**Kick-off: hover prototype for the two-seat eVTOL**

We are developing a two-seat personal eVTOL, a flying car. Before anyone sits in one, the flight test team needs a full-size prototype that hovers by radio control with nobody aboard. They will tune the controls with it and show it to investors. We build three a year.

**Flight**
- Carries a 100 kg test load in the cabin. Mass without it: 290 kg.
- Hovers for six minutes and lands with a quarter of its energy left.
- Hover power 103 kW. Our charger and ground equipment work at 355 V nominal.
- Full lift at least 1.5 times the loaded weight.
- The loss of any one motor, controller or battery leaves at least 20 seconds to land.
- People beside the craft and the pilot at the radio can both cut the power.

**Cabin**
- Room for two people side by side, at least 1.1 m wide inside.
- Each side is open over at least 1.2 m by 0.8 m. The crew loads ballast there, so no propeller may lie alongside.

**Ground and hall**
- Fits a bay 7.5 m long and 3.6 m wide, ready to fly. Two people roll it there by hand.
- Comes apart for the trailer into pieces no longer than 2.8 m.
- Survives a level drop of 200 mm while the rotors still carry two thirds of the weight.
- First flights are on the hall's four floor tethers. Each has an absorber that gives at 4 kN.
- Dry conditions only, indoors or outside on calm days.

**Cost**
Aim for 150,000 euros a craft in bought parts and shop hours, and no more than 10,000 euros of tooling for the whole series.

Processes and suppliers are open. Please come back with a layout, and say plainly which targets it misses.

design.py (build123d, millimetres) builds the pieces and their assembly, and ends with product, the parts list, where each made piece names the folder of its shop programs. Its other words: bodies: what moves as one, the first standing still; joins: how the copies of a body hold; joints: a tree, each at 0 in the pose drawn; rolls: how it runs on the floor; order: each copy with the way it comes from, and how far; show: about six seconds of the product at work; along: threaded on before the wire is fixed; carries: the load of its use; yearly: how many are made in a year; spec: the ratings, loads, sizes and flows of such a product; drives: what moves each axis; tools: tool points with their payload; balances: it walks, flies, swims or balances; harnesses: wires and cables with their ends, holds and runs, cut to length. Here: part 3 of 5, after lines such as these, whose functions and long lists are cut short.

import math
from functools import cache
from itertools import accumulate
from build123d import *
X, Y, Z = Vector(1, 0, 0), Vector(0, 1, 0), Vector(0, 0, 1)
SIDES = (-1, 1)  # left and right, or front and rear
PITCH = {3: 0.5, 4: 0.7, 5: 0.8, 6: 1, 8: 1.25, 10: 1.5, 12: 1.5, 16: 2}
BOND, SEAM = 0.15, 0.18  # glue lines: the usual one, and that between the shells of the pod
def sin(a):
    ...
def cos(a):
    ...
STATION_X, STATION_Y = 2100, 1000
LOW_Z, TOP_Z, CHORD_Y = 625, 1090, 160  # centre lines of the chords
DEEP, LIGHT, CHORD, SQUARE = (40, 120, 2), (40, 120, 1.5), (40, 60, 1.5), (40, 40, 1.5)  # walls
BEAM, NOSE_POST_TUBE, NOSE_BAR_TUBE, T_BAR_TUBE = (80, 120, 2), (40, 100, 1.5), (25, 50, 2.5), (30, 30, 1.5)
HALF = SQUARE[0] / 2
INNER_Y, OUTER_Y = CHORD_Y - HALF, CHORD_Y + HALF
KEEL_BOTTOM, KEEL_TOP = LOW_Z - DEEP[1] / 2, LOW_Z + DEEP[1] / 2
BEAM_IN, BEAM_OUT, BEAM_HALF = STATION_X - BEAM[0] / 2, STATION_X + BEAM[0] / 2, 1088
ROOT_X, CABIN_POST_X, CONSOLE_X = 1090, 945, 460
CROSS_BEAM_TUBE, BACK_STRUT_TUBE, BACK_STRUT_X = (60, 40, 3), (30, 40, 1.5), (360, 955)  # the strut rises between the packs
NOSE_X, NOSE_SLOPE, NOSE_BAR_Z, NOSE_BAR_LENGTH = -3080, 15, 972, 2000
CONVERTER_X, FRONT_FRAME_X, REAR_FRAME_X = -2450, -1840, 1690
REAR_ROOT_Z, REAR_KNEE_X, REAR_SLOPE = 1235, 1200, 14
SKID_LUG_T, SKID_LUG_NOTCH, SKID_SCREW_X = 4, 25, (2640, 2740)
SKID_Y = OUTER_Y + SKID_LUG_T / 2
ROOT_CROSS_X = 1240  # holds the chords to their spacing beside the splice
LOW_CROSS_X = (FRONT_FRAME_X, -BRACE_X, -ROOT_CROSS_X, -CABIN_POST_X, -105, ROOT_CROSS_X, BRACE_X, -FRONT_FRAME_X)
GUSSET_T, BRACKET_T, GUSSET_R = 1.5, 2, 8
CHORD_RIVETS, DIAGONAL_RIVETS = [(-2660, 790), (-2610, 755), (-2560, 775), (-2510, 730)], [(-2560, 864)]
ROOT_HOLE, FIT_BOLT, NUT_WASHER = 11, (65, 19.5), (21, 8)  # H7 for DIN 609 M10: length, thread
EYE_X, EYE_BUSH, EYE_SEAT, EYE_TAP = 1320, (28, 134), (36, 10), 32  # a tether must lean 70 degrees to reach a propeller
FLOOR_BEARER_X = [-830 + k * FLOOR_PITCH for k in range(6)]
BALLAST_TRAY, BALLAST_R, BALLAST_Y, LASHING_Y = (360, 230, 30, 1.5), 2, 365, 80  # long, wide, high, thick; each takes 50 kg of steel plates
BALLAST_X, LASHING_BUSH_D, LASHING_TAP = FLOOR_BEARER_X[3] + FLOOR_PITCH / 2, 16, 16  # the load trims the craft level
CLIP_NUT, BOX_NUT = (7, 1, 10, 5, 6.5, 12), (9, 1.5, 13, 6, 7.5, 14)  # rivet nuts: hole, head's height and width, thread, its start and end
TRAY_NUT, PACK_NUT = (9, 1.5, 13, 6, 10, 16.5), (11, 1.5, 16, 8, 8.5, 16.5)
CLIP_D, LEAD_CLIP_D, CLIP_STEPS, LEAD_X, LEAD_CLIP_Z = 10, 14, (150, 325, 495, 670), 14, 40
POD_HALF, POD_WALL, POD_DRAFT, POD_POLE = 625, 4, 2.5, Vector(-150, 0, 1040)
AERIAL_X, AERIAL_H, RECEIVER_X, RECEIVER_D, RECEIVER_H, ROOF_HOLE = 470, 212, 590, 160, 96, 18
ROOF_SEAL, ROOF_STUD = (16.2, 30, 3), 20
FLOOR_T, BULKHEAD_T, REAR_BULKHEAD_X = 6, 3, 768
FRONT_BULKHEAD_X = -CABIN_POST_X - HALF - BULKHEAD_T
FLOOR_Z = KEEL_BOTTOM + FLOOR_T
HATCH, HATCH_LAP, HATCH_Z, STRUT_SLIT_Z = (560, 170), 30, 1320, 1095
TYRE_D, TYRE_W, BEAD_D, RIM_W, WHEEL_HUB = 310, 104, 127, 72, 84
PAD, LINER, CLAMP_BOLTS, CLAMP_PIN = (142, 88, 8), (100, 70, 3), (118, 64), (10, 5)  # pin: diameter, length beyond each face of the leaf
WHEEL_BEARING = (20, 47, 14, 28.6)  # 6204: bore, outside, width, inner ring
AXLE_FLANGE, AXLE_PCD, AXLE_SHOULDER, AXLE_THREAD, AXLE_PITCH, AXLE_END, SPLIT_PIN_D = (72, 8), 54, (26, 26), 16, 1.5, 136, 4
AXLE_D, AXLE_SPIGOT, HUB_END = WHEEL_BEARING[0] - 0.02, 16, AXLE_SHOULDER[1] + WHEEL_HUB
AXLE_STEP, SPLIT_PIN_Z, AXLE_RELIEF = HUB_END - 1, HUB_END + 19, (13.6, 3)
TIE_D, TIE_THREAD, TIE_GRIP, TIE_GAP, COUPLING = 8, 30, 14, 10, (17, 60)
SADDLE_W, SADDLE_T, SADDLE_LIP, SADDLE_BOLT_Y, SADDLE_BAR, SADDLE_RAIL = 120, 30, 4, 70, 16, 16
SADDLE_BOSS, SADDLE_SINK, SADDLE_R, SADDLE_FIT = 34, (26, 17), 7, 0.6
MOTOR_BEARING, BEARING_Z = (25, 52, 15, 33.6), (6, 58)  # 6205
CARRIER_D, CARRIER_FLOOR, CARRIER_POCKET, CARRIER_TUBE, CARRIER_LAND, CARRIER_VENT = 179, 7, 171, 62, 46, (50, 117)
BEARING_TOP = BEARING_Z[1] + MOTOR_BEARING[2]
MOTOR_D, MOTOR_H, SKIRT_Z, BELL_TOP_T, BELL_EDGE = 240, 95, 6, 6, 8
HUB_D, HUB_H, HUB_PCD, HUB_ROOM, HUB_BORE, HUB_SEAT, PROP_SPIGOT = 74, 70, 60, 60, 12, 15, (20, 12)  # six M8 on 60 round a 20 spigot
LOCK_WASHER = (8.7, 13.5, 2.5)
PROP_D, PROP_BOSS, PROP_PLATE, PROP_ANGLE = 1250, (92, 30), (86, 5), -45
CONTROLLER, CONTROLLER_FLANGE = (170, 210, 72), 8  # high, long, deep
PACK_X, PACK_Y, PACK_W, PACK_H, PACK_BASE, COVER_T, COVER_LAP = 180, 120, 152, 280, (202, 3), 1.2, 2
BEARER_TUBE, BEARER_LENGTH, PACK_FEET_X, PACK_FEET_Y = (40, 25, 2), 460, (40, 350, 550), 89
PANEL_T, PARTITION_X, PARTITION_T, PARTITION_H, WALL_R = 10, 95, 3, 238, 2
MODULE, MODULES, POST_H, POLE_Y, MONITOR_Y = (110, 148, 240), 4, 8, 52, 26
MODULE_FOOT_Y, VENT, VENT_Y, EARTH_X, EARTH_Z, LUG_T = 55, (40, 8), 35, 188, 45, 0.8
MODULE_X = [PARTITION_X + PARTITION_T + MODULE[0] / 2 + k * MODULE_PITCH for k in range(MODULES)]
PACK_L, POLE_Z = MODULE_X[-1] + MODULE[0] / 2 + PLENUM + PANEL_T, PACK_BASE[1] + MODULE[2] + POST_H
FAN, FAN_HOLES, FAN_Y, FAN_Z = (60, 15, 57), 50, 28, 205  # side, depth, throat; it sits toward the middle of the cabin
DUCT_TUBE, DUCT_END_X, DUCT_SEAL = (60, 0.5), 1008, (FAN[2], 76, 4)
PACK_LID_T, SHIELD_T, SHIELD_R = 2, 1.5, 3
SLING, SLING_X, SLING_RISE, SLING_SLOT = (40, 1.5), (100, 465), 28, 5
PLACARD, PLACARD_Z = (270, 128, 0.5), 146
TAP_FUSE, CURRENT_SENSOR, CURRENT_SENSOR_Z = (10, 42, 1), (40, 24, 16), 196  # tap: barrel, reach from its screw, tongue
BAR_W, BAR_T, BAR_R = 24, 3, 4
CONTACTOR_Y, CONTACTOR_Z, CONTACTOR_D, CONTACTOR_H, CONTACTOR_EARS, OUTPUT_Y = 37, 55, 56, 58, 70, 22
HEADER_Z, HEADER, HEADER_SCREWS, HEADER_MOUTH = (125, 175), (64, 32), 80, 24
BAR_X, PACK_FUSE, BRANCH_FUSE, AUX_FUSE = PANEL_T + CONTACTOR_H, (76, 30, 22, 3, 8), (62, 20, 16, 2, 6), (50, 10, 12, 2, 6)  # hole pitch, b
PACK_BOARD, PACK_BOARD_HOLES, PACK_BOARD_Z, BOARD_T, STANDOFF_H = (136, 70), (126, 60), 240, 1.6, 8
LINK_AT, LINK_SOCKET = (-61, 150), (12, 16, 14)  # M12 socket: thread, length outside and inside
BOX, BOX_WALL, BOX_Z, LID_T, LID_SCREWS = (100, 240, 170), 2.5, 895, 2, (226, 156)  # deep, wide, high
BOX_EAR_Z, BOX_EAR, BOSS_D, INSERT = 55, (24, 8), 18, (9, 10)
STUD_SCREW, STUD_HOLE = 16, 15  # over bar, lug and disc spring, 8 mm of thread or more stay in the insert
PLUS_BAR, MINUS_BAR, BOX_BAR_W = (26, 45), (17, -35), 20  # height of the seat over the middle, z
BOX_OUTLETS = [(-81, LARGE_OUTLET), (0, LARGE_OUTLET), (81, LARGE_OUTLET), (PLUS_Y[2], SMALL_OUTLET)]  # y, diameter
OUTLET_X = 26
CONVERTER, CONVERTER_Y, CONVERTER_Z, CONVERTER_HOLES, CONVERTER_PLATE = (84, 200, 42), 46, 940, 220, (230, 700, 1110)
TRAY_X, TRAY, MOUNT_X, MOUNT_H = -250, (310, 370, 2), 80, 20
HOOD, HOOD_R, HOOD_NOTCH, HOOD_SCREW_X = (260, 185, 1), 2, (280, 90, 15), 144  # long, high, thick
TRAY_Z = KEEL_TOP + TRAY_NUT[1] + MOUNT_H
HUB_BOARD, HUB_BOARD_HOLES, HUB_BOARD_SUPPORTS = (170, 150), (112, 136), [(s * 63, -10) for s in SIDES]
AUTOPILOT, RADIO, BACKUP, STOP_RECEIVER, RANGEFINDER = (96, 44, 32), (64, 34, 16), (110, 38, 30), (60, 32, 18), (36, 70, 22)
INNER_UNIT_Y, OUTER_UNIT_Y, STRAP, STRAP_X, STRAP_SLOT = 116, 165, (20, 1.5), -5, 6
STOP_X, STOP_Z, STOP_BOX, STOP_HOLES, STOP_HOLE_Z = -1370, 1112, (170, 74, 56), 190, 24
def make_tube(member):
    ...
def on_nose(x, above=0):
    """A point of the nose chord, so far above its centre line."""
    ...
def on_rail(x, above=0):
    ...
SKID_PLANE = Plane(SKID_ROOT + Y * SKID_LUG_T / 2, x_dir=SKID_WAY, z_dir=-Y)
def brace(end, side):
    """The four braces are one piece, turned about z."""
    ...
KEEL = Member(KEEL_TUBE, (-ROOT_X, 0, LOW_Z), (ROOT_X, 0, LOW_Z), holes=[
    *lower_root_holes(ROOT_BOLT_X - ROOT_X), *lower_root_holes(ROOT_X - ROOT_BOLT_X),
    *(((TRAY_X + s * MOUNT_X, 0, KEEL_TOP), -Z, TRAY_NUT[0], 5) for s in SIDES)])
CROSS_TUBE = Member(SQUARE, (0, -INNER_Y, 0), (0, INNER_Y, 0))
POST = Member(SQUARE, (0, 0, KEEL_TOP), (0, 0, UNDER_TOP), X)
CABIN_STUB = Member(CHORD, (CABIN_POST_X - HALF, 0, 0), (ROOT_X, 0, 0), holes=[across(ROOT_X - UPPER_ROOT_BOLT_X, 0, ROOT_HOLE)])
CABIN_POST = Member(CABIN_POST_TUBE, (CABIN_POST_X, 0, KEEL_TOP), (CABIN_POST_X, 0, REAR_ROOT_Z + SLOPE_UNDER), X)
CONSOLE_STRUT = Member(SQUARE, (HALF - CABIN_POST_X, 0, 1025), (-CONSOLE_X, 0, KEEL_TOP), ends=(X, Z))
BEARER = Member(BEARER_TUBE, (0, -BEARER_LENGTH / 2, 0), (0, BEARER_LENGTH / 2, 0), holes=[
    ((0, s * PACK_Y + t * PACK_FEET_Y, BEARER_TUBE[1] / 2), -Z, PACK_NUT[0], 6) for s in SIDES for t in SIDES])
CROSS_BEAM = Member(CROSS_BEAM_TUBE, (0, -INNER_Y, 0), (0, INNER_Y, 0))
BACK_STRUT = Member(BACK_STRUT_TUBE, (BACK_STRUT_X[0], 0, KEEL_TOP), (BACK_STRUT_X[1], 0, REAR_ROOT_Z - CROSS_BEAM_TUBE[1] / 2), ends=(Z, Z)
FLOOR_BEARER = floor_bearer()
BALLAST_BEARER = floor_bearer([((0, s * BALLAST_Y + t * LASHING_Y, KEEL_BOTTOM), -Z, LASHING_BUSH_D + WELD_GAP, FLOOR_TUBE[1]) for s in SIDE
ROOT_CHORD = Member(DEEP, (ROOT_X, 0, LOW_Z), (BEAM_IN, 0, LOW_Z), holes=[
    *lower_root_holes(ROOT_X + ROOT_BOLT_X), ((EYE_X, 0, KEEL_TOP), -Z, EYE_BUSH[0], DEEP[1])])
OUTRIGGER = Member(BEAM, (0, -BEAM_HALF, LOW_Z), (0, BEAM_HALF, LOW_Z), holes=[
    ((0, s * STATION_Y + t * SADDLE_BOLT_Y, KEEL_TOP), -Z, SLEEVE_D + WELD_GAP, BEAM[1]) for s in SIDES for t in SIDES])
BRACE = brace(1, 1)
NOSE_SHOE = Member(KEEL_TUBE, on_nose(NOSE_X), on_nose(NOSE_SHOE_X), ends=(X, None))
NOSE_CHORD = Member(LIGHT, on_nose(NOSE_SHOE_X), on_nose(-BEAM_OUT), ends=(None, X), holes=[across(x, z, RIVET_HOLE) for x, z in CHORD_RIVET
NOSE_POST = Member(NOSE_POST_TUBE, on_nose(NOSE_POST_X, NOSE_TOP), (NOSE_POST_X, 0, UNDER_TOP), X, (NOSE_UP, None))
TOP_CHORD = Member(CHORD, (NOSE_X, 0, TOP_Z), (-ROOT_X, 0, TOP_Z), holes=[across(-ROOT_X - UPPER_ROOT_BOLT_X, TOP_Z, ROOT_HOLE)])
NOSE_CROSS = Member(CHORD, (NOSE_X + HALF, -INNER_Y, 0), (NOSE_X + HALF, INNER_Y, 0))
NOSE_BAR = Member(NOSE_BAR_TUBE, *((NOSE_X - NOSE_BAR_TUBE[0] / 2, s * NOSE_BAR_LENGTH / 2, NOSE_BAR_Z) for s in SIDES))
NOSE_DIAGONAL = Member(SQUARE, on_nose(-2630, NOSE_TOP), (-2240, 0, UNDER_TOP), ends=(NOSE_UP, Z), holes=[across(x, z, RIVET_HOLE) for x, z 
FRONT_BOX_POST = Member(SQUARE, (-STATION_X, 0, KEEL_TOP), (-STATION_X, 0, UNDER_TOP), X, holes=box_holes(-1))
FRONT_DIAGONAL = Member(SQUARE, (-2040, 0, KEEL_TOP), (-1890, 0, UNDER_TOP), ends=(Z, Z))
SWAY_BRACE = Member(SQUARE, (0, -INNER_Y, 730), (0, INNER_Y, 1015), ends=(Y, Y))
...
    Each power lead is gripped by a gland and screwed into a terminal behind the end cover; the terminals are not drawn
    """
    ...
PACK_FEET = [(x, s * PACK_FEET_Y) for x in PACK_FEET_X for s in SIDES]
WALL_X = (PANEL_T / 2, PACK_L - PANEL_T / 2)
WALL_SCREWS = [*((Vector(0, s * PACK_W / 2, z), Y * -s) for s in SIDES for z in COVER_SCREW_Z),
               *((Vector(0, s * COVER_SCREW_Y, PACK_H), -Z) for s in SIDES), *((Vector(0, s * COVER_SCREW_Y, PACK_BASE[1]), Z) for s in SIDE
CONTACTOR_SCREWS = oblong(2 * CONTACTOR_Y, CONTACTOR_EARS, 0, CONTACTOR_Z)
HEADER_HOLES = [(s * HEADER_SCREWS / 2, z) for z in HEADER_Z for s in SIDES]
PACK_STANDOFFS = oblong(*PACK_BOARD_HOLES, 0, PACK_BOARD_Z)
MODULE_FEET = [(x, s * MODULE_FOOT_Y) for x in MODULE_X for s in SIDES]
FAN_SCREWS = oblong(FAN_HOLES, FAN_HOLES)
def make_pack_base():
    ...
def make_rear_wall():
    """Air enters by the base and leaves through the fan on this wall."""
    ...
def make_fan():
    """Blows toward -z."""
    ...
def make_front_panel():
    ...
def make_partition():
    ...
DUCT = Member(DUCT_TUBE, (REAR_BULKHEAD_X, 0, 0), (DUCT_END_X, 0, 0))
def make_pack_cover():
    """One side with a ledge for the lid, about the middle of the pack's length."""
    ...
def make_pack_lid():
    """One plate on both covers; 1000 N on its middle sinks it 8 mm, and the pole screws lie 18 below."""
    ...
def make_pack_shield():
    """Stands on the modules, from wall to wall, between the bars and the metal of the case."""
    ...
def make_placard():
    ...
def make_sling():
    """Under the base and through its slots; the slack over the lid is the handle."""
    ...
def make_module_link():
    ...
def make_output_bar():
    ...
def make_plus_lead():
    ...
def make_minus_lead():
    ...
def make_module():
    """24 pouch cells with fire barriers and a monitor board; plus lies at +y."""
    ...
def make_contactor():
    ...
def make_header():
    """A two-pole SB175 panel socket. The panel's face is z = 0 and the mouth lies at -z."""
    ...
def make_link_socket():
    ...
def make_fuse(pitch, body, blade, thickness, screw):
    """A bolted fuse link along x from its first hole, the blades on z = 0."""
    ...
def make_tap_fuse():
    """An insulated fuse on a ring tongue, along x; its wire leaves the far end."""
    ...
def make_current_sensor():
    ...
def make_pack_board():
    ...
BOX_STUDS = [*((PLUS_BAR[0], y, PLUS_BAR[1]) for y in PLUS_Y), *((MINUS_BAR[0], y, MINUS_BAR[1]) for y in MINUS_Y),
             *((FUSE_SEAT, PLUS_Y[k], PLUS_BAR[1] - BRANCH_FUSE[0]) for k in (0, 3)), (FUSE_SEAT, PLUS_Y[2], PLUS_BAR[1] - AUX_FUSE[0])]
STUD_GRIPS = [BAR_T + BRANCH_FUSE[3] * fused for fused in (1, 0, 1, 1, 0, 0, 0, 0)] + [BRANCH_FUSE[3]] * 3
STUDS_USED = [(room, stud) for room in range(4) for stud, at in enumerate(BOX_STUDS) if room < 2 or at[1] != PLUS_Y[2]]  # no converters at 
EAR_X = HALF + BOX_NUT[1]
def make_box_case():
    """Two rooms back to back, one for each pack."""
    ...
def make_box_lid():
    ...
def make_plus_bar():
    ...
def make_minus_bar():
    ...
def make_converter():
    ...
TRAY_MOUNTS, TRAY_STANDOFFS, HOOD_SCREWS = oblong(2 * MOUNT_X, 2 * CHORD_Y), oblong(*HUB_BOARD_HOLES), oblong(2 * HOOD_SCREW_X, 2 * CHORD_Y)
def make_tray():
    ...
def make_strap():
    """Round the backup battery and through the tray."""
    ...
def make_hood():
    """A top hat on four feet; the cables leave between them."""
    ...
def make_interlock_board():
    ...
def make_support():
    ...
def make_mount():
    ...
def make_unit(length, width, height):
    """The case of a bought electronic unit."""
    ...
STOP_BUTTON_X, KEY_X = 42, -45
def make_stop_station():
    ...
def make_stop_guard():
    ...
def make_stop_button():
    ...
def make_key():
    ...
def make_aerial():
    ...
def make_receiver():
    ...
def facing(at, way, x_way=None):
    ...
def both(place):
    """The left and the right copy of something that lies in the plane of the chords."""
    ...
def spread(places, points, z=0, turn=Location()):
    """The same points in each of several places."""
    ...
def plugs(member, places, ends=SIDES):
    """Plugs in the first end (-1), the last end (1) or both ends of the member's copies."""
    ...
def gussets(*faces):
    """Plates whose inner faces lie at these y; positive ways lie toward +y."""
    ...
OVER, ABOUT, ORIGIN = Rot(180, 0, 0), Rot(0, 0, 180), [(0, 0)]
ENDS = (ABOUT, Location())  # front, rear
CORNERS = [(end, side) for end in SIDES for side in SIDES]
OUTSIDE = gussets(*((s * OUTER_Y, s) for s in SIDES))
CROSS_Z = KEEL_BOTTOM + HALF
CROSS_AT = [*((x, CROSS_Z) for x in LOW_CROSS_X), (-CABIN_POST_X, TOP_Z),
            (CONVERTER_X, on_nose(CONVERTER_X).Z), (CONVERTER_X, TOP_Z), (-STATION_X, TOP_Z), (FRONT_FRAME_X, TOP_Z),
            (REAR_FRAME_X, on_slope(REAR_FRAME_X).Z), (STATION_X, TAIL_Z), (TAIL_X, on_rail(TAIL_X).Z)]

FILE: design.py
CROSS_BEAM_AT = [(BACK_STRUT_X[0], KEEL_TOP - HALF), (BACK_STRUT_X[1], CROSS_Z), (BACK_STRUT_X[1], REAR_ROOT_Z)]
FLOOR_BEARERS = dict(zip(("Floor bearer-1", "Floor bearer-2", "Floor bearer-3", "Ballast bearer-1", "Ballast bearer-2", "Floor bearer-4"), FLOOR_BEARER_X))
BALLAST_TRAYS = [Pos(BALLAST_X, s * BALLAST_Y, FLOOR_Z) for s in SIDES]
REAR_WALL = Plane.YZ.offset(REAR_BULKHEAD_X).location
BRACES = [brace(*corner) for corner in CORNERS]
CLIPS = [member.place * Pos(s, 0, -LIGHT[1] / 2 - CLIP_NUT[1]) * OVER * Rot(0, 0, 90) for member in BRACES for s in CLIP_STEPS]
EYES = [Pos(end * EYE_X, side * CHORD_Y, KEEL_BOTTOM - EYE_SEAT[1]) for end, side in CORNERS]
SKID_BUSHES = [facing(on_rail(x) + Y * (side * CHORD_Y), Y * side) for side in SIDES for x in SKID_SCREW_X]
LOWER_ROOTS = [facing((end * ROOT_X, side * CHORD_Y, LOW_Z), Y * side, X * end) for end, side in CORNERS]
UPPER_ROOTS = [facing((end * ROOT_X, side * CHORD_Y, REAR_ROOT_Z if end > 0 else TOP_Z), Y * side, X * end) for end, side in CORNERS]
ROOT_BOLTS = [at for truss in (False, True) for roots, holes in ((LOWER_ROOTS, LOWER_ROOT_BOLTS), (UPPER_ROOTS, UPPER_ROOT_BOLTS))
              for at in spread(roots, [(x, y) for x, y in holes if (x > 0) == truss])]
GUSSET_RIVETS = [facing((x, s * (OUTER_Y + GUSSET_T), z), Y * s) for s in SIDES for x, z in CHORD_RIVETS + DIAGONAL_RIVETS]
CABIN_STUBS = [at for end, z in zip(ENDS, (TOP_Z, REAR_ROOT_Z)) for at in both(Pos(0, 0, z) * end * CABIN_STUB.place)]
BEARERS = [Pos(PACK_X + x, 0, KEEL_TOP + BEARER_TUBE[1] / 2) * BEARER.place for x in PACK_FEET_X]
OUTRIGGERS = [Pos(end * STATION_X, 0) * OUTRIGGER.place for end in SIDES]

ARCHES = (FRONT_ARCH, REAR_ARCH)
CLAMPS, AXLES = FRONT_ARCH.clamps + REAR_ARCH.clamps, FRONT_ARCH.axles + REAR_ARCH.axles
BRIDGE_FLOORS, WHEEL_Z = [back * Pos(0, 0, -arch.bridge_t) for arch in ARCHES for back in arch.backs], AXLE_SHOULDER[1] + WHEEL_HUB / 2
CLAMP_HOLES = oblong(*CLAMP_BOLTS)  # all bolt heads lie underneath, where a torque wrench reaches them from outside the pod
WHEEL_BEARINGS = [axle * Pos(0, 0, z) for axle in AXLES for z in (AXLE_SHOULDER[1], HUB_END - WHEEL_BEARING[2])]

# Eight drives, upper then lower at each corner. The forward controller and the left pack feed the upper motor.
DRIVES = [(Vector(end * STATION_X, side * STATION_Y, LOW_Z), end, side, up) for end, side in CORNERS for up in (1, -1)]
MOTOR_Z, PROP_WAY = BEAM[1] / 2 + SADDLE_T, Vector(cos(PROP_ANGLE), sin(PROP_ANGLE))
PROP_Z = MOTOR_H + HUB_H
PLATE_TOP = PROP_Z + PROP_BOSS[1] + PROP_PLATE[1]
MOTORS = [facing(at + Z * (up * MOTOR_Z), Z * up, X * (side * up)) for at, end, side, up in DRIVES]
ROTORS = [facing(at + Z * (up * MOTOR_Z), Z * up, PROP_WAY) for at, end, side, up in DRIVES]
CONTROLLERS = [facing(at - X * (up * SADDLE_W / 2), X * -up, Z * (side * up)) for at, end, side, up in DRIVES]
SENSES = [-end * side * up for at, end, side, up in DRIVES]
PROPELLERS = [facing(at + Z * (up * (MOTOR_Z + PROP_Z + PROP_BOSS[1] / 2)), Z, PROP_WAY) for at, end, side, up in DRIVES]
MOTOR_BEARINGS = [motor * Pos(0, 0, z) for motor in MOTORS for z in BEARING_Z]
CAPS = [facing((end * STATION_X, side * BEAM_HALF - BRACKET_T * (side < 0), LOW_Z), Y, X) for end, side in CORNERS]
LEAD_CLIPS = [facing((at.X - up * (LEAD_X + clip_centre(LEAD_CLIP_D).X), side * (BEAM_HALF + BRACKET_T + CLIP_NUT[1]), LOW_Z + up * LEAD_CLIP_Z), Y * side, X * up)
              for at, end, side, up in DRIVES]

PACK_Z = KEEL_TOP + BEARER_TUBE[1] + PACK_NUT[1]
PACKS = [Pos(PACK_X, s * PACK_Y, PACK_Z) for s in SIDES]
PANELS = [pack * Plane.YZ.location for pack in PACKS]
UPRIGHT = Rot(0, 0, 90)
POLES_AT = [(x, s * POLE_Y) for x in MODULE_X for s in SIDES]
PANEL_TERMINALS = [*((s * OUTPUT_Y, z) for s in SIDES for z in (CONTACTOR_Z, *HEADER_Z)), *((s * POLE_Y, CONTACTOR_Z) for s in SIDES)]
FUSE_BOLT = [(POLE_Y, CONTACTOR_Z + PACK_FUSE[0])]
TAPS = {"CELLS+": ((POLE_Y, CONTACTOR_Z), 150), "HV+": ((OUTPUT_Y, HEADER_Z[1]), 90), "HV-": ((-OUTPUT_Y, HEADER_Z[1]), 90)}  # terminal, way of the fuse
TAP_FUSES = [panel * Pos(*at, BAR_X + BAR_T) * Rot(0, 0, way) for panel in PANELS for at, way in TAPS.values()]
TERMINAL_SCREWS = [panel * Pos(*at, BAR_X + BAR_T + TAP_FUSE[2] * (at in dict(TAPS.values()))) for panel in PANELS for at in PANEL_TERMINALS]
CURRENT_SENSORS = [pack * Pos(BAR_X + BAR_T / 2, -POLE_Y, CURRENT_SENSOR_Z) * UPRIGHT for pack in PACKS]
PACK_WALLS = [pack * Pos(WALL_X[1], 0) * turn * Plane.YZ.offset(-PANEL_T / 2).location for pack, turn in zip(PACKS, ENDS[::-1])]
FANS = [pack * facing((PACK_L - PANEL_T, -side * FAN_Y, FAN_Z), -X, -Y) for pack, side in zip(PACKS, SIDES)]
EARTH_STUDS = [(pack * at, sheet) for pack in PACKS for s in SIDES  # a cover's, then the base's beside it
               for at, sheet in ((facing((PACK_L / 2, s * PACK_W / 2, EARTH_Z), Y * s, -X), COVER_T), (Pos(EARTH_X, s * PACK_FEET_Y), PACK_BASE[1]))]
PACK_BOARDS = spread(PANELS, [(0, PACK_BOARD_Z)], PANEL_T + STANDOFF_H)

BOXES = [Pos(end * STATION_X, 0, BOX_Z) * turn for end, turn in zip(SIDES, ENDS)]  # ears away from the pod
BOX_EARS = [box * facing((0, y, z), X) for box in BOXES for y, z in oblong(2 * CHORD_Y, 2 * BOX_EAR_Z)]
ROOMS = [Pos(end * STATION_X, 0, BOX_Z) * turn * Plane.YZ.location for end in SIDES for turn in ENDS]  # forward, aft
CONVERTER_FACE = facing((CONVERTER_X - HALF, 0, CONVERTER_Z), -X, -Y)
STOP_FACE = facing((STOP_X, -OUTER_Y, STOP_Z), -Y, X)
STOP_SCREWS = [(s * STOP_HOLES / 2, STOP_HOLE_Z) for s in SIDES]
TRAY_TOP = Pos(TRAY_X, 0, TRAY_Z + TRAY[2])
RANGEFINDER_AT = Pos(BACK_STRUT_X[1], 0, KEEL_BOTTOM) * OVER
ROOF_SQUEEZE = 0.6
ROOF_STUD_END, ROOF_NUT_Z = ROOF_SEAL[2] - ROOF_SQUEEZE - ROOF_STUD, ROOF_SQUEEZE - ROOF_SEAL[2] - POD_WALL

# Cable ties, as (piece, place) under the name of their hold. Traction cables are tied to welded bridges; only light cables lie on bonded mounts
MAIN_LANE, STOP_LANE, FEEDER_LANE, CHORD_LANE = 34, 90, 24, 21
FEEDER_STEPS, WALL_STEPS = (310, 525, 740), [(-150, 1170, -Y), (-320, HATCH_Z, Z), (-150, 1460, Y)]
FRONT_STEPS, REAR_STEPS = (-580, -720, -1060, -1290), (130, 290, 450, 570, 1060, 1290)
RUNGS = sorted([*((x, f"Cross tube-{n}", CROSS_Z + HALF) for n, x in enumerate(LOW_CROSS_X, 1)), (BACK_STRUT_X[1], "Cross beam-2", CROSS_Z + HALF),
                *((x, piece, KEEL_BOTTOM) for piece, x in FLOOR_BEARERS.items())])


def in_tunnel(first, last, y):
    """On each tube between the keels, from one x to the other."""
    rungs = [rung for rung in RUNGS if min(first, last) <= rung[0] <= max(first, last)][::1 if first < last else -1]
    return {f"cross {n}": (piece, Pos(x, y, z)) for n, (x, piece, z) in enumerate(rungs, 1)}


def on_beam(x, y, along=X, up=1):
    return f"Outrigger-{1 + (x > 0)}", facing((x, y, LOW_Z + up * BEAM[1] / 2), Z * up, along)


def on_chords(steps, side, lane):
    """On the inner wall of a keel and its root chords, in lanes from the middle upward."""
    piece = lambda x: f"Keel-{1 + (side > 0)}" if abs(x) < ROOT_X else f"Root chord-{1 + (side > 0) + 2 * (x > 0)}"
    return {f"chord {n}": (piece(x), facing((x, side * INNER_Y, LOW_Z + lane * CHORD_LANE), Y * -side, X * -side)) for n, x in enumerate(steps, 1)}


FEEDER_BRIDGES = [{f"beam {n}": on_beam(at.X - up * FEEDER_LANE, side * y, Y) for n, y in enumerate(FEEDER_STEPS, 1)} for at, end, side, up in DRIVES]
MAIN_BRIDGES = {(end, side): in_tunnel(0 if end < 0 else PACK_X, end * BEAM_IN, side * MAIN_LANE) for end, side in CORNERS}
RISE_BRIDGES = {end: {"rise": on_beam(end * (BEAM_IN + 20), end * MAIN_LANE / 2)} for end in SIDES}
STOP_BRIDGES, RANGEFINDER_BRIDGES = in_tunnel(-ROOT_CROSS_X, FLOOR_BEARER_X[1], -STOP_LANE), in_tunnel(0, REAR_BULKHEAD_X, 0)
ROOF_BRIDGES = {"bearer": ("Pack bearer-1", Pos(PACK_X + PACK_FEET_X[0], 0, KEEL_TOP + BEARER_TUBE[1]))}
TIE_BRIDGES = [bridge for bridges in (*FEEDER_BRIDGES, *MAIN_BRIDGES.values(), *RISE_BRIDGES.values(), STOP_BRIDGES, RANGEFINDER_BRIDGES, ROOF_BRIDGES) for bridge in bridges.values()]
COMMAND_MOUNTS = [{**on_chords(FRONT_STEPS if end < 0 else REAR_STEPS, side, 0), "beam": on_beam(end * STATION_X, side * 745, up=-1)} for end, side in CORNERS]
CONVERTER_MOUNTS = [{"nose": ("Cross tube-10", Pos(on_nose(CONVERTER_X) + Vector(0, side * CONVERTER_Y, -HALF)) * OVER),
                     **on_chords((-1970, -1720, -1550, *FRONT_STEPS[::-1]), side, 1)} for side in SIDES]
ROOF_MOUNTS = {f"wall {n}": ("Rear bulkhead-1", facing((REAR_BULKHEAD_X, y, z), -X, along)) for n, (y, z, along) in enumerate(WALL_STEPS, 1)}
TRAY_TIE_MOUNTS = {"tray": ("Avionics tray-1", TRAY_TOP * Pos(TRAY[0] / 2 - 15, -INNER_UNIT_Y))}
TIE_MOUNTS = [mount for mounts in (*COMMAND_MOUNTS, *CONVERTER_MOUNTS, ROOF_MOUNTS, TRAY_TIE_MOUNTS) for mount in mounts.values()]


if __name__ == "__main__":
    roof = [on_roof(AERIAL_X), on_roof(RECEIVER_X)]
    assembly = Compound(children=[
        # cabin frame
        *[at * make_tube(KEEL) for at in both(KEEL.place)],  # Keel
        *[Pos(x, 0, z) * CROSS_TUBE.place * make_tube(CROSS_TUBE) for x, z in CROSS_AT],  # Cross tube
        *[at * make_tube(POST) for x in (-CABIN_POST_X, FRONT_FRAME_X) for at in both(Pos(x, 0) * POST.place)],  # Post
        *[at * make_tube(CABIN_POST) for at in both(CABIN_POST.place)],  # Cabin post
        *[at * make_tube(CABIN_STUB) for at in CABIN_STUBS],  # Cabin stub
        *[at * make_tube(CONSOLE_STRUT) for at in both(CONSOLE_STRUT.place)],  # Console strut
        *[Pos(x, 0, z) * CROSS_BEAM.place * make_tube(CROSS_BEAM) for x, z in CROSS_BEAM_AT],  # Cross beam
        BACK_STRUT.place * make_tube(BACK_STRUT),  # Back strut-1
        *[Pos(x, 0) * FLOOR_BEARER.place * make_tube(FLOOR_BEARER) for piece, x in FLOOR_BEARERS.items() if piece.startswith("Floor")],  # Floor bearer
        *[Pos(x, 0) * BALLAST_BEARER.place * make_tube(BALLAST_BEARER) for piece, x in FLOOR_BEARERS.items() if piece.startswith("Ballast")],  # Ballast bearer
        *[at * make_lashing_bush() for at in spread(BALLAST_TRAYS, LASHING_POINTS)],  # Lashing bush
        *[at * make_ballast_tray() for at in BALLAST_TRAYS],  # Ballast tray
        *[at * make_eye_bolt(8) for at in spread(BALLAST_TRAYS, LASHING_POINTS, BALLAST_TRAY[3], UPRIGHT)],  # Lashing eye
        *[at * make_tube(BEARER) for at in BEARERS],  # Pack bearer
        *[at * make_tube(PEDESTAL) for at in both(PEDESTAL.place)],  # Arch pedestal
        *[at * make_lower_root_fitting() for at in LOWER_ROOTS],  # Lower root fitting
        *[at * make_upper_root_fitting() for at in UPPER_ROOTS],  # Upper root fitting
        *[at * make_fit_bolt() for at in spread(ROOT_BOLTS, ORIGIN, HALF)],  # Root bolt
        *[at * make_ring(ROOT_HOLE + 0.2, *NUT_WASHER) for at in spread(ROOT_BOLTS, ORIGIN, -HALF, OVER)],  # Root nut washer
        *[at * make_lock_nut(10) for at in spread(ROOT_BOLTS, ORIGIN, -HALF - NUT_WASHER[1], OVER)],  # Root nut
        # both trusses
        *[at * make_tube(ROOT_CHORD) for end in ENDS for at in both(end * ROOT_CHORD.place)],  # Root chord
        *[at * make_tube(OUTRIGGER) for at in OUTRIGGERS],  # Outrigger
        *[at * make_outrigger_cap() for at in CAPS],  # Outrigger cap
        *[member.place * make_tube(BRACE) for member in BRACES],  # Outrigger brace
        *[Pos(end * STATION_X, side * STATION_Y + y) * CRUSH_SLEEVE.place * make_tube(CRUSH_SLEEVE) for end, side in CORNERS for _, y in SADDLE_BOLTS],  # Crush sleeve
        *[Pos(x, 0) * SWAY_BRACE.place * make_tube(SWAY_BRACE) for x in (FRONT_FRAME_X, REAR_FRAME_X)],  # Sway brace
        *[at * make_tapped_bush() for at in SKID_BUSHES],  # Tapped bush
        *[at * make_tether_bush() for at in EYES],  # Tether bush
        *[at * make_eye_bolt(16) for at in spread(EYES, ORIGIN, 0, OVER)],  # Tether eye
        # front truss
        *[at * make_tube(NOSE_CHORD) for at in both(NOSE_CHORD.place)],  # Nose chord
        *[at * make_tube(NOSE_SHOE) for at in both(NOSE_SHOE.place)],  # Nose shoe
        *[at * make_tube(NOSE_POST) for at in both(NOSE_POST.place)],  # Nose post
        *[at * make_tube(TOP_CHORD) for at in both(TOP_CHORD.place)],  # Top chord

        *[at * make_tube(NOSE_DIAGONAL) for at in both(NOSE_DIAGONAL.place)],  # Nose diagonal
        *[at * make_tube(FRONT_BOX_POST) for at in both(FRONT_BOX_POST.place)],  # Front box post
        *[at * make_tube(FRONT_DIAGONAL) for at in both(FRONT_DIAGONAL.place)],  # Front diagonal
        *[Pos(0, 0, TOP_Z - k * CHORD[1]) * NOSE_CROSS.place * make_tube(NOSE_CROSS) for k in (0, 1)],  # Nose cross tube
        PLAN_BRACE.place * make_tube(PLAN_BRACE),  # Plan brace-1
        NOSE_BAR.place * make_tube(NOSE_BAR),  # Nose bar-1
        facing(on_nose(NOSE_X), -X, -Y) * make_nose_plate(),  # Nose plate-1
        CONVERTER_FACE * make_converter_plate(),  # Converter plate-1
        STOP_FACE * make_stop_bracket(),  # Stop bracket-1
        *[facing((-BEAM_OUT, s * OUTER_Y, LOW_Z + 8), Z * -s, -X) * make_cleat() for s in SIDES],  # Cleat
        *[at * make_station_gusset() for at in OUTSIDE],  # Station gusset
        *[at * make_nose_gusset() for at in OUTSIDE],  # Nose gusset
        *[at * make_frame_gusset() for at in OUTSIDE],  # Frame gusset
        *[at * make_blind_rivet(GUSSET_T + LIGHT[2]) for at in GUSSET_RIVETS],  # Gusset rivet
        # rear truss
        *[at * make_tube(REAR_STUB) for at in both(REAR_STUB.place)],  # Rear stub
        *[at * make_tube(SLOPE_CHORD) for at in both(SLOPE_CHORD.place)],  # Slope chord
        *[at * make_tube(REAR_POST) for at in both(REAR_POST.place)],  # Rear post
        *[at * make_tube(REAR_BOX_POST) for at in both(REAR_BOX_POST.place)],  # Rear box post
        *[at * make_tube(RISING_DIAGONAL) for at in both(RISING_DIAGONAL.place)],  # Rising diagonal
        *[at * make_tube(FALLING_DIAGONAL) for at in both(FALLING_DIAGONAL.place)],  # Falling diagonal
        *[at * make_tube(TAIL_RAIL) for at in both(TAIL_RAIL.place)],  # Tail rail
        TAIL_POST.place * make_tube(TAIL_POST),  # Tail post-1
        TAIL_STAY.place * make_tube(TAIL_STAY),  # Tail stay-1
        TAIL_DIAGONAL.place * make_tube(TAIL_DIAGONAL),  # Tail diagonal-1
        T_BAR.place * make_tube(T_BAR),  # Tail bar-1
        *[Pos(0, s * SKID_Y) * SKID_STRUT.place * make_tube(SKID_STRUT) for s in SIDES],  # Skid strut
        *[Pos(0, s * SKID_Y) * SKID_STRUT.place * facing((0, 0, 0), -X) * make_strut_cap() for s in SIDES],  # Strut cap
        *[Pos(0, s * SKID_Y) * SKID_PLANE.location * make_skid_lug() for s in SIDES],  # Skid lug
        *[at * make_screw(10, 25) for at in spread(SKID_BUSHES, ORIGIN, HALF + SKID_LUG_T)],  # Skid screw
        SKID_BAR.place * make_tube(SKID_BAR),  # Skid bar-1
        *[at * make_slope_gusset() for at in OUTSIDE],  # Slope gusset
        *[at * make_corner_gusset() for at in OUTSIDE],  # Corner gusset
        *[at * make_tail_gusset() for at in gussets(*((s * HALF, s) for s in SIDES))],  # Tail gusset
        # open tube ends
        *plugs(CABIN_STUB, CABIN_STUBS, [-1]),  # Stub plug
        *plugs(TOP_CHORD, both(TOP_CHORD.place), [-1]),  # Chord plug
        *plugs(TAIL_RAIL, both(TAIL_RAIL.place), [1]),  # Tail rail plug
        *plugs(BEARER, BEARERS),  # Pack bearer plug
        *plugs(NOSE_BAR, [NOSE_BAR.place]),  # Nose bar plug
        *plugs(T_BAR, [T_BAR.place]),  # Tail bar plug
        *plugs(SKID_BAR, [SKID_BAR.place]),  # Skid bar plug
        # pod
        Pos(0, -SEAM / 2) * make_shell(-1, -1),  # Left nose shell-1
        Pos(0, SEAM / 2) * make_shell(-1, 1),  # Right nose shell-1
        Pos(0, -SEAM / 2) * make_shell(1, -1),  # Left shell-1
        Pos(0, SEAM / 2) * make_shell(1, 1),  # Right shell-1
        *[at * make_floor_board() for at in (Pos(0, 0, FLOOR_Z) * OVER, Pos(0, 0, KEEL_BOTTOM))],  # Cabin floor
        Plane.YZ.offset(FRONT_BULKHEAD_X).location * make_front_bulkhead(),  # Front bulkhead-1
        REAR_WALL * make_rear_bulkhead(),  # Rear bulkhead-1
        REAR_WALL * Pos(0, 0, -BULKHEAD_T) * make_hatch(),  # Hatch-1
        *[at * make_anchor_nut() for at in spread([REAR_WALL], HATCH_SCREWS, BULKHEAD_T)],  # Hatch nut
        *[at * make_screw(4, 12) for at in spread([REAR_WALL], HATCH_SCREWS, -BULKHEAD_T, OVER)],  # Hatch screw
        *[Pos(0, y, z) * DUCT.place * make_tube(DUCT) for y, z, d in duct_holes()],  # Vent duct
        *[REAR_WALL * Pos(y, z) * OVER * make_ring(*DUCT_SEAL) for y, z, d in duct_holes()],  # Duct seal
        roof[0] * Pos(0, 0, ROOF_SEAL[2] - ROOF_SQUEEZE) * make_aerial(),  # Aerial-1
        roof[1] * Pos(0, 0, ROOF_SEAL[2] - ROOF_SQUEEZE) * make_receiver(),  # Satellite receiver-1
        *[at * Pos(0, 0, z) * make_ring(*ROOF_SEAL) for z in (-ROOF_SQUEEZE, ROOF_NUT_Z) for at in roof],  # Roof seal
        *[at * make_nut(16, 24, 5) for at in spread(roof, ORIGIN, ROOF_NUT_Z, OVER)],  # Roof nut
        # landing gear
        FRONT_ARCH.place * make_arch(FRONT_ARCH),  # Front arch-1
        REAR_ARCH.place * make_arch(REAR_ARCH),  # Rear arch-1
        *[at * make_clamp_pad() for at in CLAMPS],  # Clamp pad
        *[at * make_liner() for at in spread(CLAMPS, ORIGIN, PAD[2]) + spread(BRIDGE_FLOORS, ORIGIN, -LINER[2])],  # Clamp liner
        *[at * OVER * make_clamp_bridge(FRONT_ARCH) for at in FRONT_ARCH.backs],  # Front clamp bridge
        *[at * OVER * make_clamp_bridge(REAR_ARCH) for at in REAR_ARCH.backs],  # Rear clamp bridge
        *[at * make_clamp_pin(FRONT_ARCH) for at in spread(FRONT_ARCH.clamps, ORIGIN, PAD[2])],  # Front clamp pin
        *[at * make_clamp_pin(REAR_ARCH) for at in spread(REAR_ARCH.clamps, ORIGIN, PAD[2])],  # Rear clamp pin
        *[at * make_screw(8, 45) for at in spread(FRONT_ARCH.backs, CLAMP_HOLES)],  # Front clamp bolt
        *[at * make_screw(8, 55) for at in spread(REAR_ARCH.clamps, CLAMP_HOLES, 0, OVER)],  # Rear clamp bolt
        *[at * make_lock_nut(8) for at in spread(FRONT_ARCH.clamps, CLAMP_HOLES, 0, OVER) + spread(REAR_ARCH.backs, CLAMP_HOLES)],  # Clamp nut
        *[at * make_axle() for at in AXLES],  # Stub axle
        *[at * make_screw(8, 40) for at in spread(AXLES, AXLE_BOLTS, AXLE_FLANGE[1])],  # Axle bolt
        *[at * make_lock_nut(8) for arch in ARCHES for at in spread(arch.axles, AXLE_BOLTS, -arch.thickness, OVER)],  # Axle nut
        *[FRONT_ARCH.tie * turn * Pos(0, 0, TIE_GAP) * make_tie_rod(FRONT_ARCH.tie_length) for turn in (OVER, Location())],  # Front tie rod
        *[REAR_ARCH.tie * turn * Pos(0, 0, TIE_GAP) * make_tie_rod(REAR_ARCH.tie_length) for turn in (OVER, Location())],  # Rear tie rod
        *[arch.tie * Pos(0, 0, -COUPLING[1] / 2) * make_nut(TIE_D, *COUPLING) for arch in ARCHES],  # Tie coupling
        *[arch.tie * turn * Pos(0, 0, COUPLING[1] / 2) * make_nut(TIE_D, 13, 4) for arch in ARCHES for turn in (OVER, Location())],  # Tie nut
        *[at * make_inner_ring(*WHEEL_BEARING) for at in WHEEL_BEARINGS],  # Wheel bearing inner ring
        *[at * make_outer_ring(*WHEEL_BEARING) for at in WHEEL_BEARINGS],  # Wheel bearing outer ring
        *[at * make_wheel_spacer() for at in spread(AXLES, ORIGIN, AXLE_SHOULDER[1] + WHEEL_BEARING[2])],  # Wheel spacer
        *[at * make_rim() for at in spread(AXLES, ORIGIN, WHEEL_Z)],  # Rim
        *[at * make_tyre() for at in spread(AXLES, ORIGIN, WHEEL_Z)],  # Tyre
        *[at * make_ring(17, 30, 3) for at in spread(AXLES, ORIGIN, HUB_END)],  # Axle washer
        *[at * make_castle_nut() for at in spread(AXLES, ORIGIN, HUB_END + 3)],  # Castle nut
        *[at * make_split_pin() for at in spread(AXLES, ORIGIN, SPLIT_PIN_Z)],  # Split pin
        # lift drives
        *[at * make_saddle() for at in MOTORS],  # Saddle
        *[at * make_screw(10, 160) for at in spread(MOTORS[::2], SADDLE_BOLTS, -SADDLE_SINK[1])],  # Saddle bolt
        *[at * make_lock_nut(10) for at in spread(MOTORS[1::2], SADDLE_BOLTS, -SADDLE_SINK[1])],  # Saddle nut
        *[at * make_carrier() for at in MOTORS],  # Stator carrier
        *[at * make_stator() for at in MOTORS],  # Stator
        *[at * make_winding() for at in MOTORS],  # Winding
        *[at * make_inner_ring(*MOTOR_BEARING) for at in MOTOR_BEARINGS],  # Motor bearing inner ring
        *[at * make_outer_ring(*MOTOR_BEARING) for at in MOTOR_BEARINGS],  # Motor bearing outer ring
        *[at * make_circlip() for at in spread(MOTORS, ORIGIN, BEARING_TOP)],  # Bearing circlip
        *[at * make_wave_spring() for at in spread(MOTORS, ORIGIN, SPRING_FLOOR, OVER)],  # Wave washer
        *[at * make_bearing_spacer() for at in spread(ROTORS, ORIGIN, BEARING_Z[0] + MOTOR_BEARING[2])],  # Bearing spacer
        *[at * make_shaft() for at in ROTORS],  # Motor shaft
        *[at * make_shaft_nut() for at in spread(ROTORS, ORIGIN, BEARING_Z[0], OVER)],  # Shaft nut
        *[at * make_bell() for at in ROTORS],  # Rotor bell
        *[at * make_magnet_ring() for at in ROTORS],  # Magnet ring
        *[rotor * facing(at, -way) * make_spring_pin() for rotor in ROTORS for at, way, d, depth in RING_PIN_HOLES],  # Ring pin
        *[at * make_hub() for at in spread(ROTORS, ORIGIN, MOTOR_H)],  # Propeller hub
        *[at * make_screw(6, 30) for at in spread(ROTORS, HUB_SCREWS, MOTOR_H + HUB_SEAT)],  # Hub screw
        *[at * make_screw(8, 25) for at in spread(MOTORS, MOTOR_SCREWS, CARRIER_FLOOR)],  # Motor screw
        *[at * make_propeller(1) for at, sense in zip(PROPELLERS, SENSES) if sense > 0],  # Propeller CCW
        *[at * make_propeller(-1) for at, sense in zip(PROPELLERS, SENSES) if sense < 0],  # Propeller CW
        *[at * make_prop_plate() for at in spread(ROTORS, ORIGIN, PROP_Z + PROP_BOSS[1])],  # Propeller plate
        *[at * make_ring(*LOCK_WASHER) for at in spread(ROTORS, PROP_SCREWS, PLATE_TOP)],  # Lock washer
        *[at * make_screw(8, 50) for at in spread(ROTORS, PROP_SCREWS, PLATE_TOP + LOCK_WASHER[2])],  # Propeller bolt
        *[at * make_controller() for at in CONTROLLERS],  # Motor controller
        *[at * make_screw(6, 20) for at in spread(CONTROLLERS, CONTROLLER_SCREWS, CONTROLLER_FLANGE)],  # Controller screw
        *[at * make_clip(CLIP_D) for at in CLIPS],  # Cable clip
        *[at * make_clip(LEAD_CLIP_D) for at in LEAD_CLIPS],  # Lead clip
        *[at * make_rivet_nut(*CLIP_NUT) for at in spread(CLIPS + LEAD_CLIPS, ORIGIN, -CLIP_NUT[1])],  # Clip rivet nut
        *[at * make_screw(5, 16) for at in spread(CLIPS + LEAD_CLIPS, ORIGIN, 2)],  # Clip screw
        *[at * make_tie_mount() for piece, at in TIE_MOUNTS],  # Tie mount
        *[at * make_tie_bridge() for piece, at in TIE_BRIDGES],  # Tie bridge
        # battery packs
        *[at * make_pack_base() for at in PACKS],  # Pack base
        *[at * make_front_panel() for at in PANELS],  # Pack front panel
        *[at * make_partition() for at in spread(PANELS, ORIGIN, PARTITION_X)],  # Pack partition
        *[at * make_rear_wall() for at in PACK_WALLS],  # Pack rear wall
        *[at * make_fan() for at in FANS],  # Pack fan
        *[at * make_screw(4, 25) for at in spread(FANS, FAN_SCREWS, FAN[1])],  # Fan screw
        *[pack * Pos(PACK_L / 2, 0) * turn * make_pack_cover() for pack in PACKS for turn in ENDS],  # Pack cover
        *[at * make_pack_shield() for at in spread(PACKS, [(PACK_L / 2, 0)], PACK_H, OVER)],  # Pack shield
        *[at * make_pack_lid() for at in spread(PACKS, ORIGIN, PACK_H + COVER_T)],  # Pack lid
        *[pack * facing((PACK_L / 2, s * (PACK_W / 2 + COVER_T), PLACARD_Z), Y * s, X) * make_placard() for pack, s in zip(PACKS, SIDES)],  # Pack placard
        *[at * make_sling() for at in spread(PACKS, [(x, 0) for x in SLING_X])],  # Pack strap
        *[pack * Pos(x, 0, PACK_BASE[1]) * Rot(0, 0, 180 * k) * make_module() for pack in PACKS for k, x in enumerate(MODULE_X)],  # Cell module
        *[at * make_screw(6, 12) for at in spread(PACKS, MODULE_FEET, 0, OVER)],  # Module screw
        *[at * make_support() for at in spread(PACKS, [(MODULE_X[1], 0)], POLE_Z - POST_H, OVER)],  # Bar support
        *[at * make_clinch_stud() for at, sheet in EARTH_STUDS],  # Earth stud
        *[at * Pos(0, 0, sheet + LUG_T) * make_lock_nut(5) for at, sheet in EARTH_STUDS],  # Earth nut
        *[pack * Pos(x, -POLE_Y * (-1) ** k, POLE_Z) * make_module_link() for pack in PACKS for k, x in enumerate(MODULE_X[:-1])],  # Module link
        *[at * make_plus_lead() for at in PACKS],  # Plus lead bar
        *[at * make_minus_lead() for at in PACKS],  # Minus lead bar
        *[at * make_output_bar() for at in spread(PANELS, [(s * OUTPUT_Y, 0) for s in SIDES], BAR_X, UPRIGHT)],  # Output bar
        *[at * make_contactor() for at in spread(PANELS, [(s * CONTACTOR_Y, CONTACTOR_Z) for s in SIDES], PANEL_T)],  # Contactor
        *[at * make_header() for at in spread(PANELS, [(0, z) for z in HEADER_Z])],  # Pack socket
        *[at * make_link_socket() for at in spread(PANELS, [LINK_AT])],  # Link socket
        *[at * make_fuse(*PACK_FUSE) for at in spread(PANELS, [(POLE_Y, CONTACTOR_Z)], BAR_X, UPRIGHT)],  # Pack fuse
        *[at * make_screw(8, 20) for at in spread(PANELS, FUSE_BOLT, BAR_X + 2 * BAR_T)],  # Fuse bolt
        *[at * make_lock_nut(8) for at in spread(PANELS, FUSE_BOLT, BAR_X, OVER)],  # Fuse nut
        *[at * make_tap_fuse() for at in TAP_FUSES],  # Tap fuse
        *[at * make_current_sensor() for at in CURRENT_SENSORS],  # Current sensor
        *[at * make_screw(8, 16) for at in TERMINAL_SCREWS],  # Terminal screw
        *[at * make_screw(8, 16) for at in spread(PACKS, POLES_AT, POLE_Z + BAR_T)],  # Pole screw
        *[at * make_ring(5.3, 10, 1) for at in spread(PANELS, CONTACTOR_SCREWS, PANEL_T + 5) + spread(PANELS, HEADER_HOLES, -5, OVER)],  # Panel washer
        *[at * make_screw(5, 16) for at in spread(PANELS, CONTACTOR_SCREWS, PANEL_T + 6)],  # Contactor screw
        *[at * make_screw(5, 16) for at in spread(PANELS, HEADER_HOLES, -6, OVER)],  # Socket screw
        *[at * make_pack_board() for at in PACK_BOARDS],  # Pack board
        *[pack * facing(at + X * x - way * (COVER_T - PACK_LID_T * way.Z), -way) * make_tapping_screw(3.5, 13) for pack in PACKS for at, way in WALL_SCREWS[:6] for x in WALL_X],  # Cover screw
        *[pack * facing(at + X * x - way * PACK_BASE[1], -way) * make_tapping_screw(3.5, 13) for pack in PACKS for x in WALL_X for at, way in WALL_SCREWS[6:]],  # Base screw
        *[at * make_rivet_nut(*PACK_NUT) for at in spread(PACKS, PACK_FEET, -PACK_NUT[1])],  # Pack rivet nut
        *[at * make_screw(8, 22) for at in spread(PACKS, PACK_FEET, PACK_BASE[1])],  # Pack bolt
        # distribution
        *[at * make_box_case() for at in BOXES],  # Distribution case
        *[at * make_box_lid() for at in spread(ROOMS, ORIGIN, BOX[0] / 2)],  # Distribution lid
        *[at * make_tapping_screw(3.5, 13) for at in spread(ROOMS, oblong(*LID_SCREWS), BOX[0] / 2 + LID_T)],  # Lid screw
        *[ROOMS[room] * Pos(*BOX_STUDS[k][1:], BOX_STUDS[k][0] - INSERT[1]) * make_ring(6, *INSERT) for room, k in STUDS_USED],  # Stud insert
        *[room * Pos(0, PLUS_BAR[1], PLUS_BAR[0]) * make_plus_bar() for room in ROOMS],  # Plus busbar
        *[room * Pos(0, MINUS_BAR[1], MINUS_BAR[0]) * make_minus_bar() for room in ROOMS],  # Minus busbar
        *[room * Pos(y, z, x) * UPRIGHT * make_fuse(*BRANCH_FUSE) for room in ROOMS for x, y, z in BOX_STUDS[8:10]],  # Branch fuse
        *[room * Pos(y, z, x) * UPRIGHT * make_fuse(*AUX_FUSE) for room in ROOMS[:2] for x, y, z in BOX_STUDS[10:]],  # Converter fuse
        *[ROOMS[room] * Pos(*BOX_STUDS[k][1:], BOX_STUDS[k][0] + STUD_GRIPS[k]) * make_screw(6, STUD_SCREW) for room, k in STUDS_USED],  # Stud screw
        *[at * make_rivet_nut(*BOX_NUT) for at in spread(BOX_EARS, ORIGIN, HALF)],  # Box rivet nut
        *[at * make_ring(6.4, 12, 1.6) for at in spread(BOX_EARS, ORIGIN, EAR_X + BOX_EAR[1])],  # Box washer
        *[at * make_screw(6, 25) for at in spread(BOX_EARS, ORIGIN, EAR_X + BOX_EAR[1] + 1.6)],  # Box screw
        *[room * facing((y, -BOX[2] / 2, OUTLET_X), Y) * make_grommet(d) for room in ROOMS for y, d in BOX_OUTLETS[:3]],  # Large grommet
        *[room * facing((y, -BOX[2] / 2, OUTLET_X), Y) * make_grommet(d) for room in ROOMS for y, d in BOX_OUTLETS[3:]],  # Small grommet
        *[at * make_converter() for at in spread([CONVERTER_FACE], [(-s * CONVERTER_Y, 0) for s in SIDES], BRACKET_T)],  # Converter
        *[at * make_screw(5, 14) for at in spread([CONVERTER_FACE], oblong(2 * CONVERTER_Y, CONVERTER_HOLES), BRACKET_T + 3) + spread([STOP_FACE], STOP_SCREWS, BRACKET_T + 4)],  # Unit screw
        *[at * make_lock_nut(5) for at in spread([CONVERTER_FACE], oblong(2 * CONVERTER_Y, CONVERTER_HOLES), 0, OVER) + spread([STOP_FACE], STOP_SCREWS, 0, OVER)],  # Unit nut
        # avionics
        STOP_FACE * Pos(0, 0, BRACKET_T) * make_stop_station(),  # Stop station-1
        STOP_FACE * Pos(STOP_BUTTON_X, 0, BRACKET_T + STOP_BOX[2]) * make_stop_guard(),  # Stop guard-1
        STOP_FACE * Pos(STOP_BUTTON_X, 0, BRACKET_T + STOP_BOX[2]) * make_stop_button(),  # Stop button-1
        STOP_FACE * Pos(KEY_X, 0, BRACKET_T + STOP_BOX[2]) * make_key(),  # Key switch-1
        Pos(TRAY_X, 0, TRAY_Z) * make_tray(),  # Avionics tray-1
        *[Pos(TRAY_X + x, y, KEEL_TOP) * make_rivet_nut(*TRAY_NUT) for x, y in TRAY_MOUNTS],  # Tray rivet nut
        *[Pos(TRAY_X + x, y, TRAY_Z - MOUNT_H) * make_mount() for x, y in TRAY_MOUNTS],  # Tray mount
        *[at * make_screw(6, 8) for at in spread([TRAY_TOP], TRAY_MOUNTS)],  # Tray screw
        TRAY_TOP * Pos(0, 0, STANDOFF_H) * make_interlock_board(),  # Interlock board-1

        *[at * make_support() for at in spread([TRAY_TOP], HUB_BOARD_SUPPORTS, 0, OVER)],  # Board support
        *[at * make_standoff() for at in spread(PANELS, PACK_STANDOFFS, PANEL_T) + spread([TRAY_TOP], TRAY_STANDOFFS)],  # Standoff
        *[at * make_screw(3, 6) for at in spread(PACK_BOARDS, oblong(*PACK_BOARD_HOLES), BOARD_T) + spread([TRAY_TOP], TRAY_STANDOFFS, STANDOFF_H + BOARD_T)],  # Board screw
        *[at * make_nut(3, 5.5, 2.4) for at in spread([TRAY_TOP], TRAY_STANDOFFS, -TRAY[2], OVER)],  # Standoff nut
        TRAY_TOP * Pos(0, -INNER_UNIT_Y) * make_unit(*AUTOPILOT),  # Autopilot-1
        TRAY_TOP * Pos(0, -OUTER_UNIT_Y) * make_unit(*RADIO),  # Radio-1
        TRAY_TOP * Pos(0, INNER_UNIT_Y) * make_unit(*BACKUP),  # Backup battery-1
        TRAY_TOP * Pos(STRAP_X, INNER_UNIT_Y) * make_strap(),  # Battery strap-1
        TRAY_TOP * Pos(0, OUTER_UNIT_Y) * make_unit(*STOP_RECEIVER),  # Stop receiver-1
        TRAY_TOP * make_hood(),  # Avionics hood-1
        *[at * make_clinch_nut() for at in spread([TRAY_TOP], HOOD_SCREWS, -TRAY[2], OVER)],  # Hood nut
        *[at * make_screw(4, 6) for at in spread([TRAY_TOP], HOOD_SCREWS, HOOD[2])],  # Hood screw
        RANGEFINDER_AT * make_unit(*RANGEFINDER),  # Rangefinder-1
    ])


# ---------------------------------------------------------------- product
def made(material, finish, *names, **more):
    return {name: {"folder": name.lower().replace(" ", "_"), "material": material, "finish": finish, **more} for name in names}


def bought(what, *names, **more):
    return {name: {"bought": what, **more} for name in names}


def tube_plug(size, grams, *names):
    return bought(f"nylon end plug for tube {size}", *names, material="PA6", finish="black plastic", grams=grams)


def thread(male, d, start, end, pitch=None):
    return {"male": male, "d": d, "pitch": pitch or PITCH[d], "from": list(start), "to": list(end)}


def axial(male, d, start, end, pitch=None, at=ORIGIN):
    return [thread(male, d, (x, y, start), (x, y, end), pitch) for x, y in at]


def rivet_nut(use, sizes, sheet, grams):
    d, start, end = sizes[3:]
    return bought(f"blind rivet nut M{d}, flat head, sheet {sheet}, steel", f"{use} rivet nut", material="zinc steel", finish="zinc steel", grams=grams, threads=axial(False, d, -start, -end))


AL, AL_STRONG, AL_SHEET, STEEL = "aluminium 6061-T6", "aluminium 7075-T6", "aluminium 5052-H32", "alloy steel 42CrMo4"
BLACK, ANODISED, PRIMER, OLIVE = "#232326 paint", "#1d1d20 anodised", "#c9ccb8 paint", "#5c5444 paint"
MOTOR_KIT = "frameless outrunner motor 216 x 30, 400 V, 15 kW, 50 N m, 75 N m peak, with temperature sensor"
WHEEL = "pneumatic wheel 12 x 4.00-5, 310 x 104, two-part aluminium rim, 300 kg"
STOP_STATION = "control station IP65 with key switch 3 NO, guarded emergency stop 2 NC and M12 supply socket, 24 V 3 A"
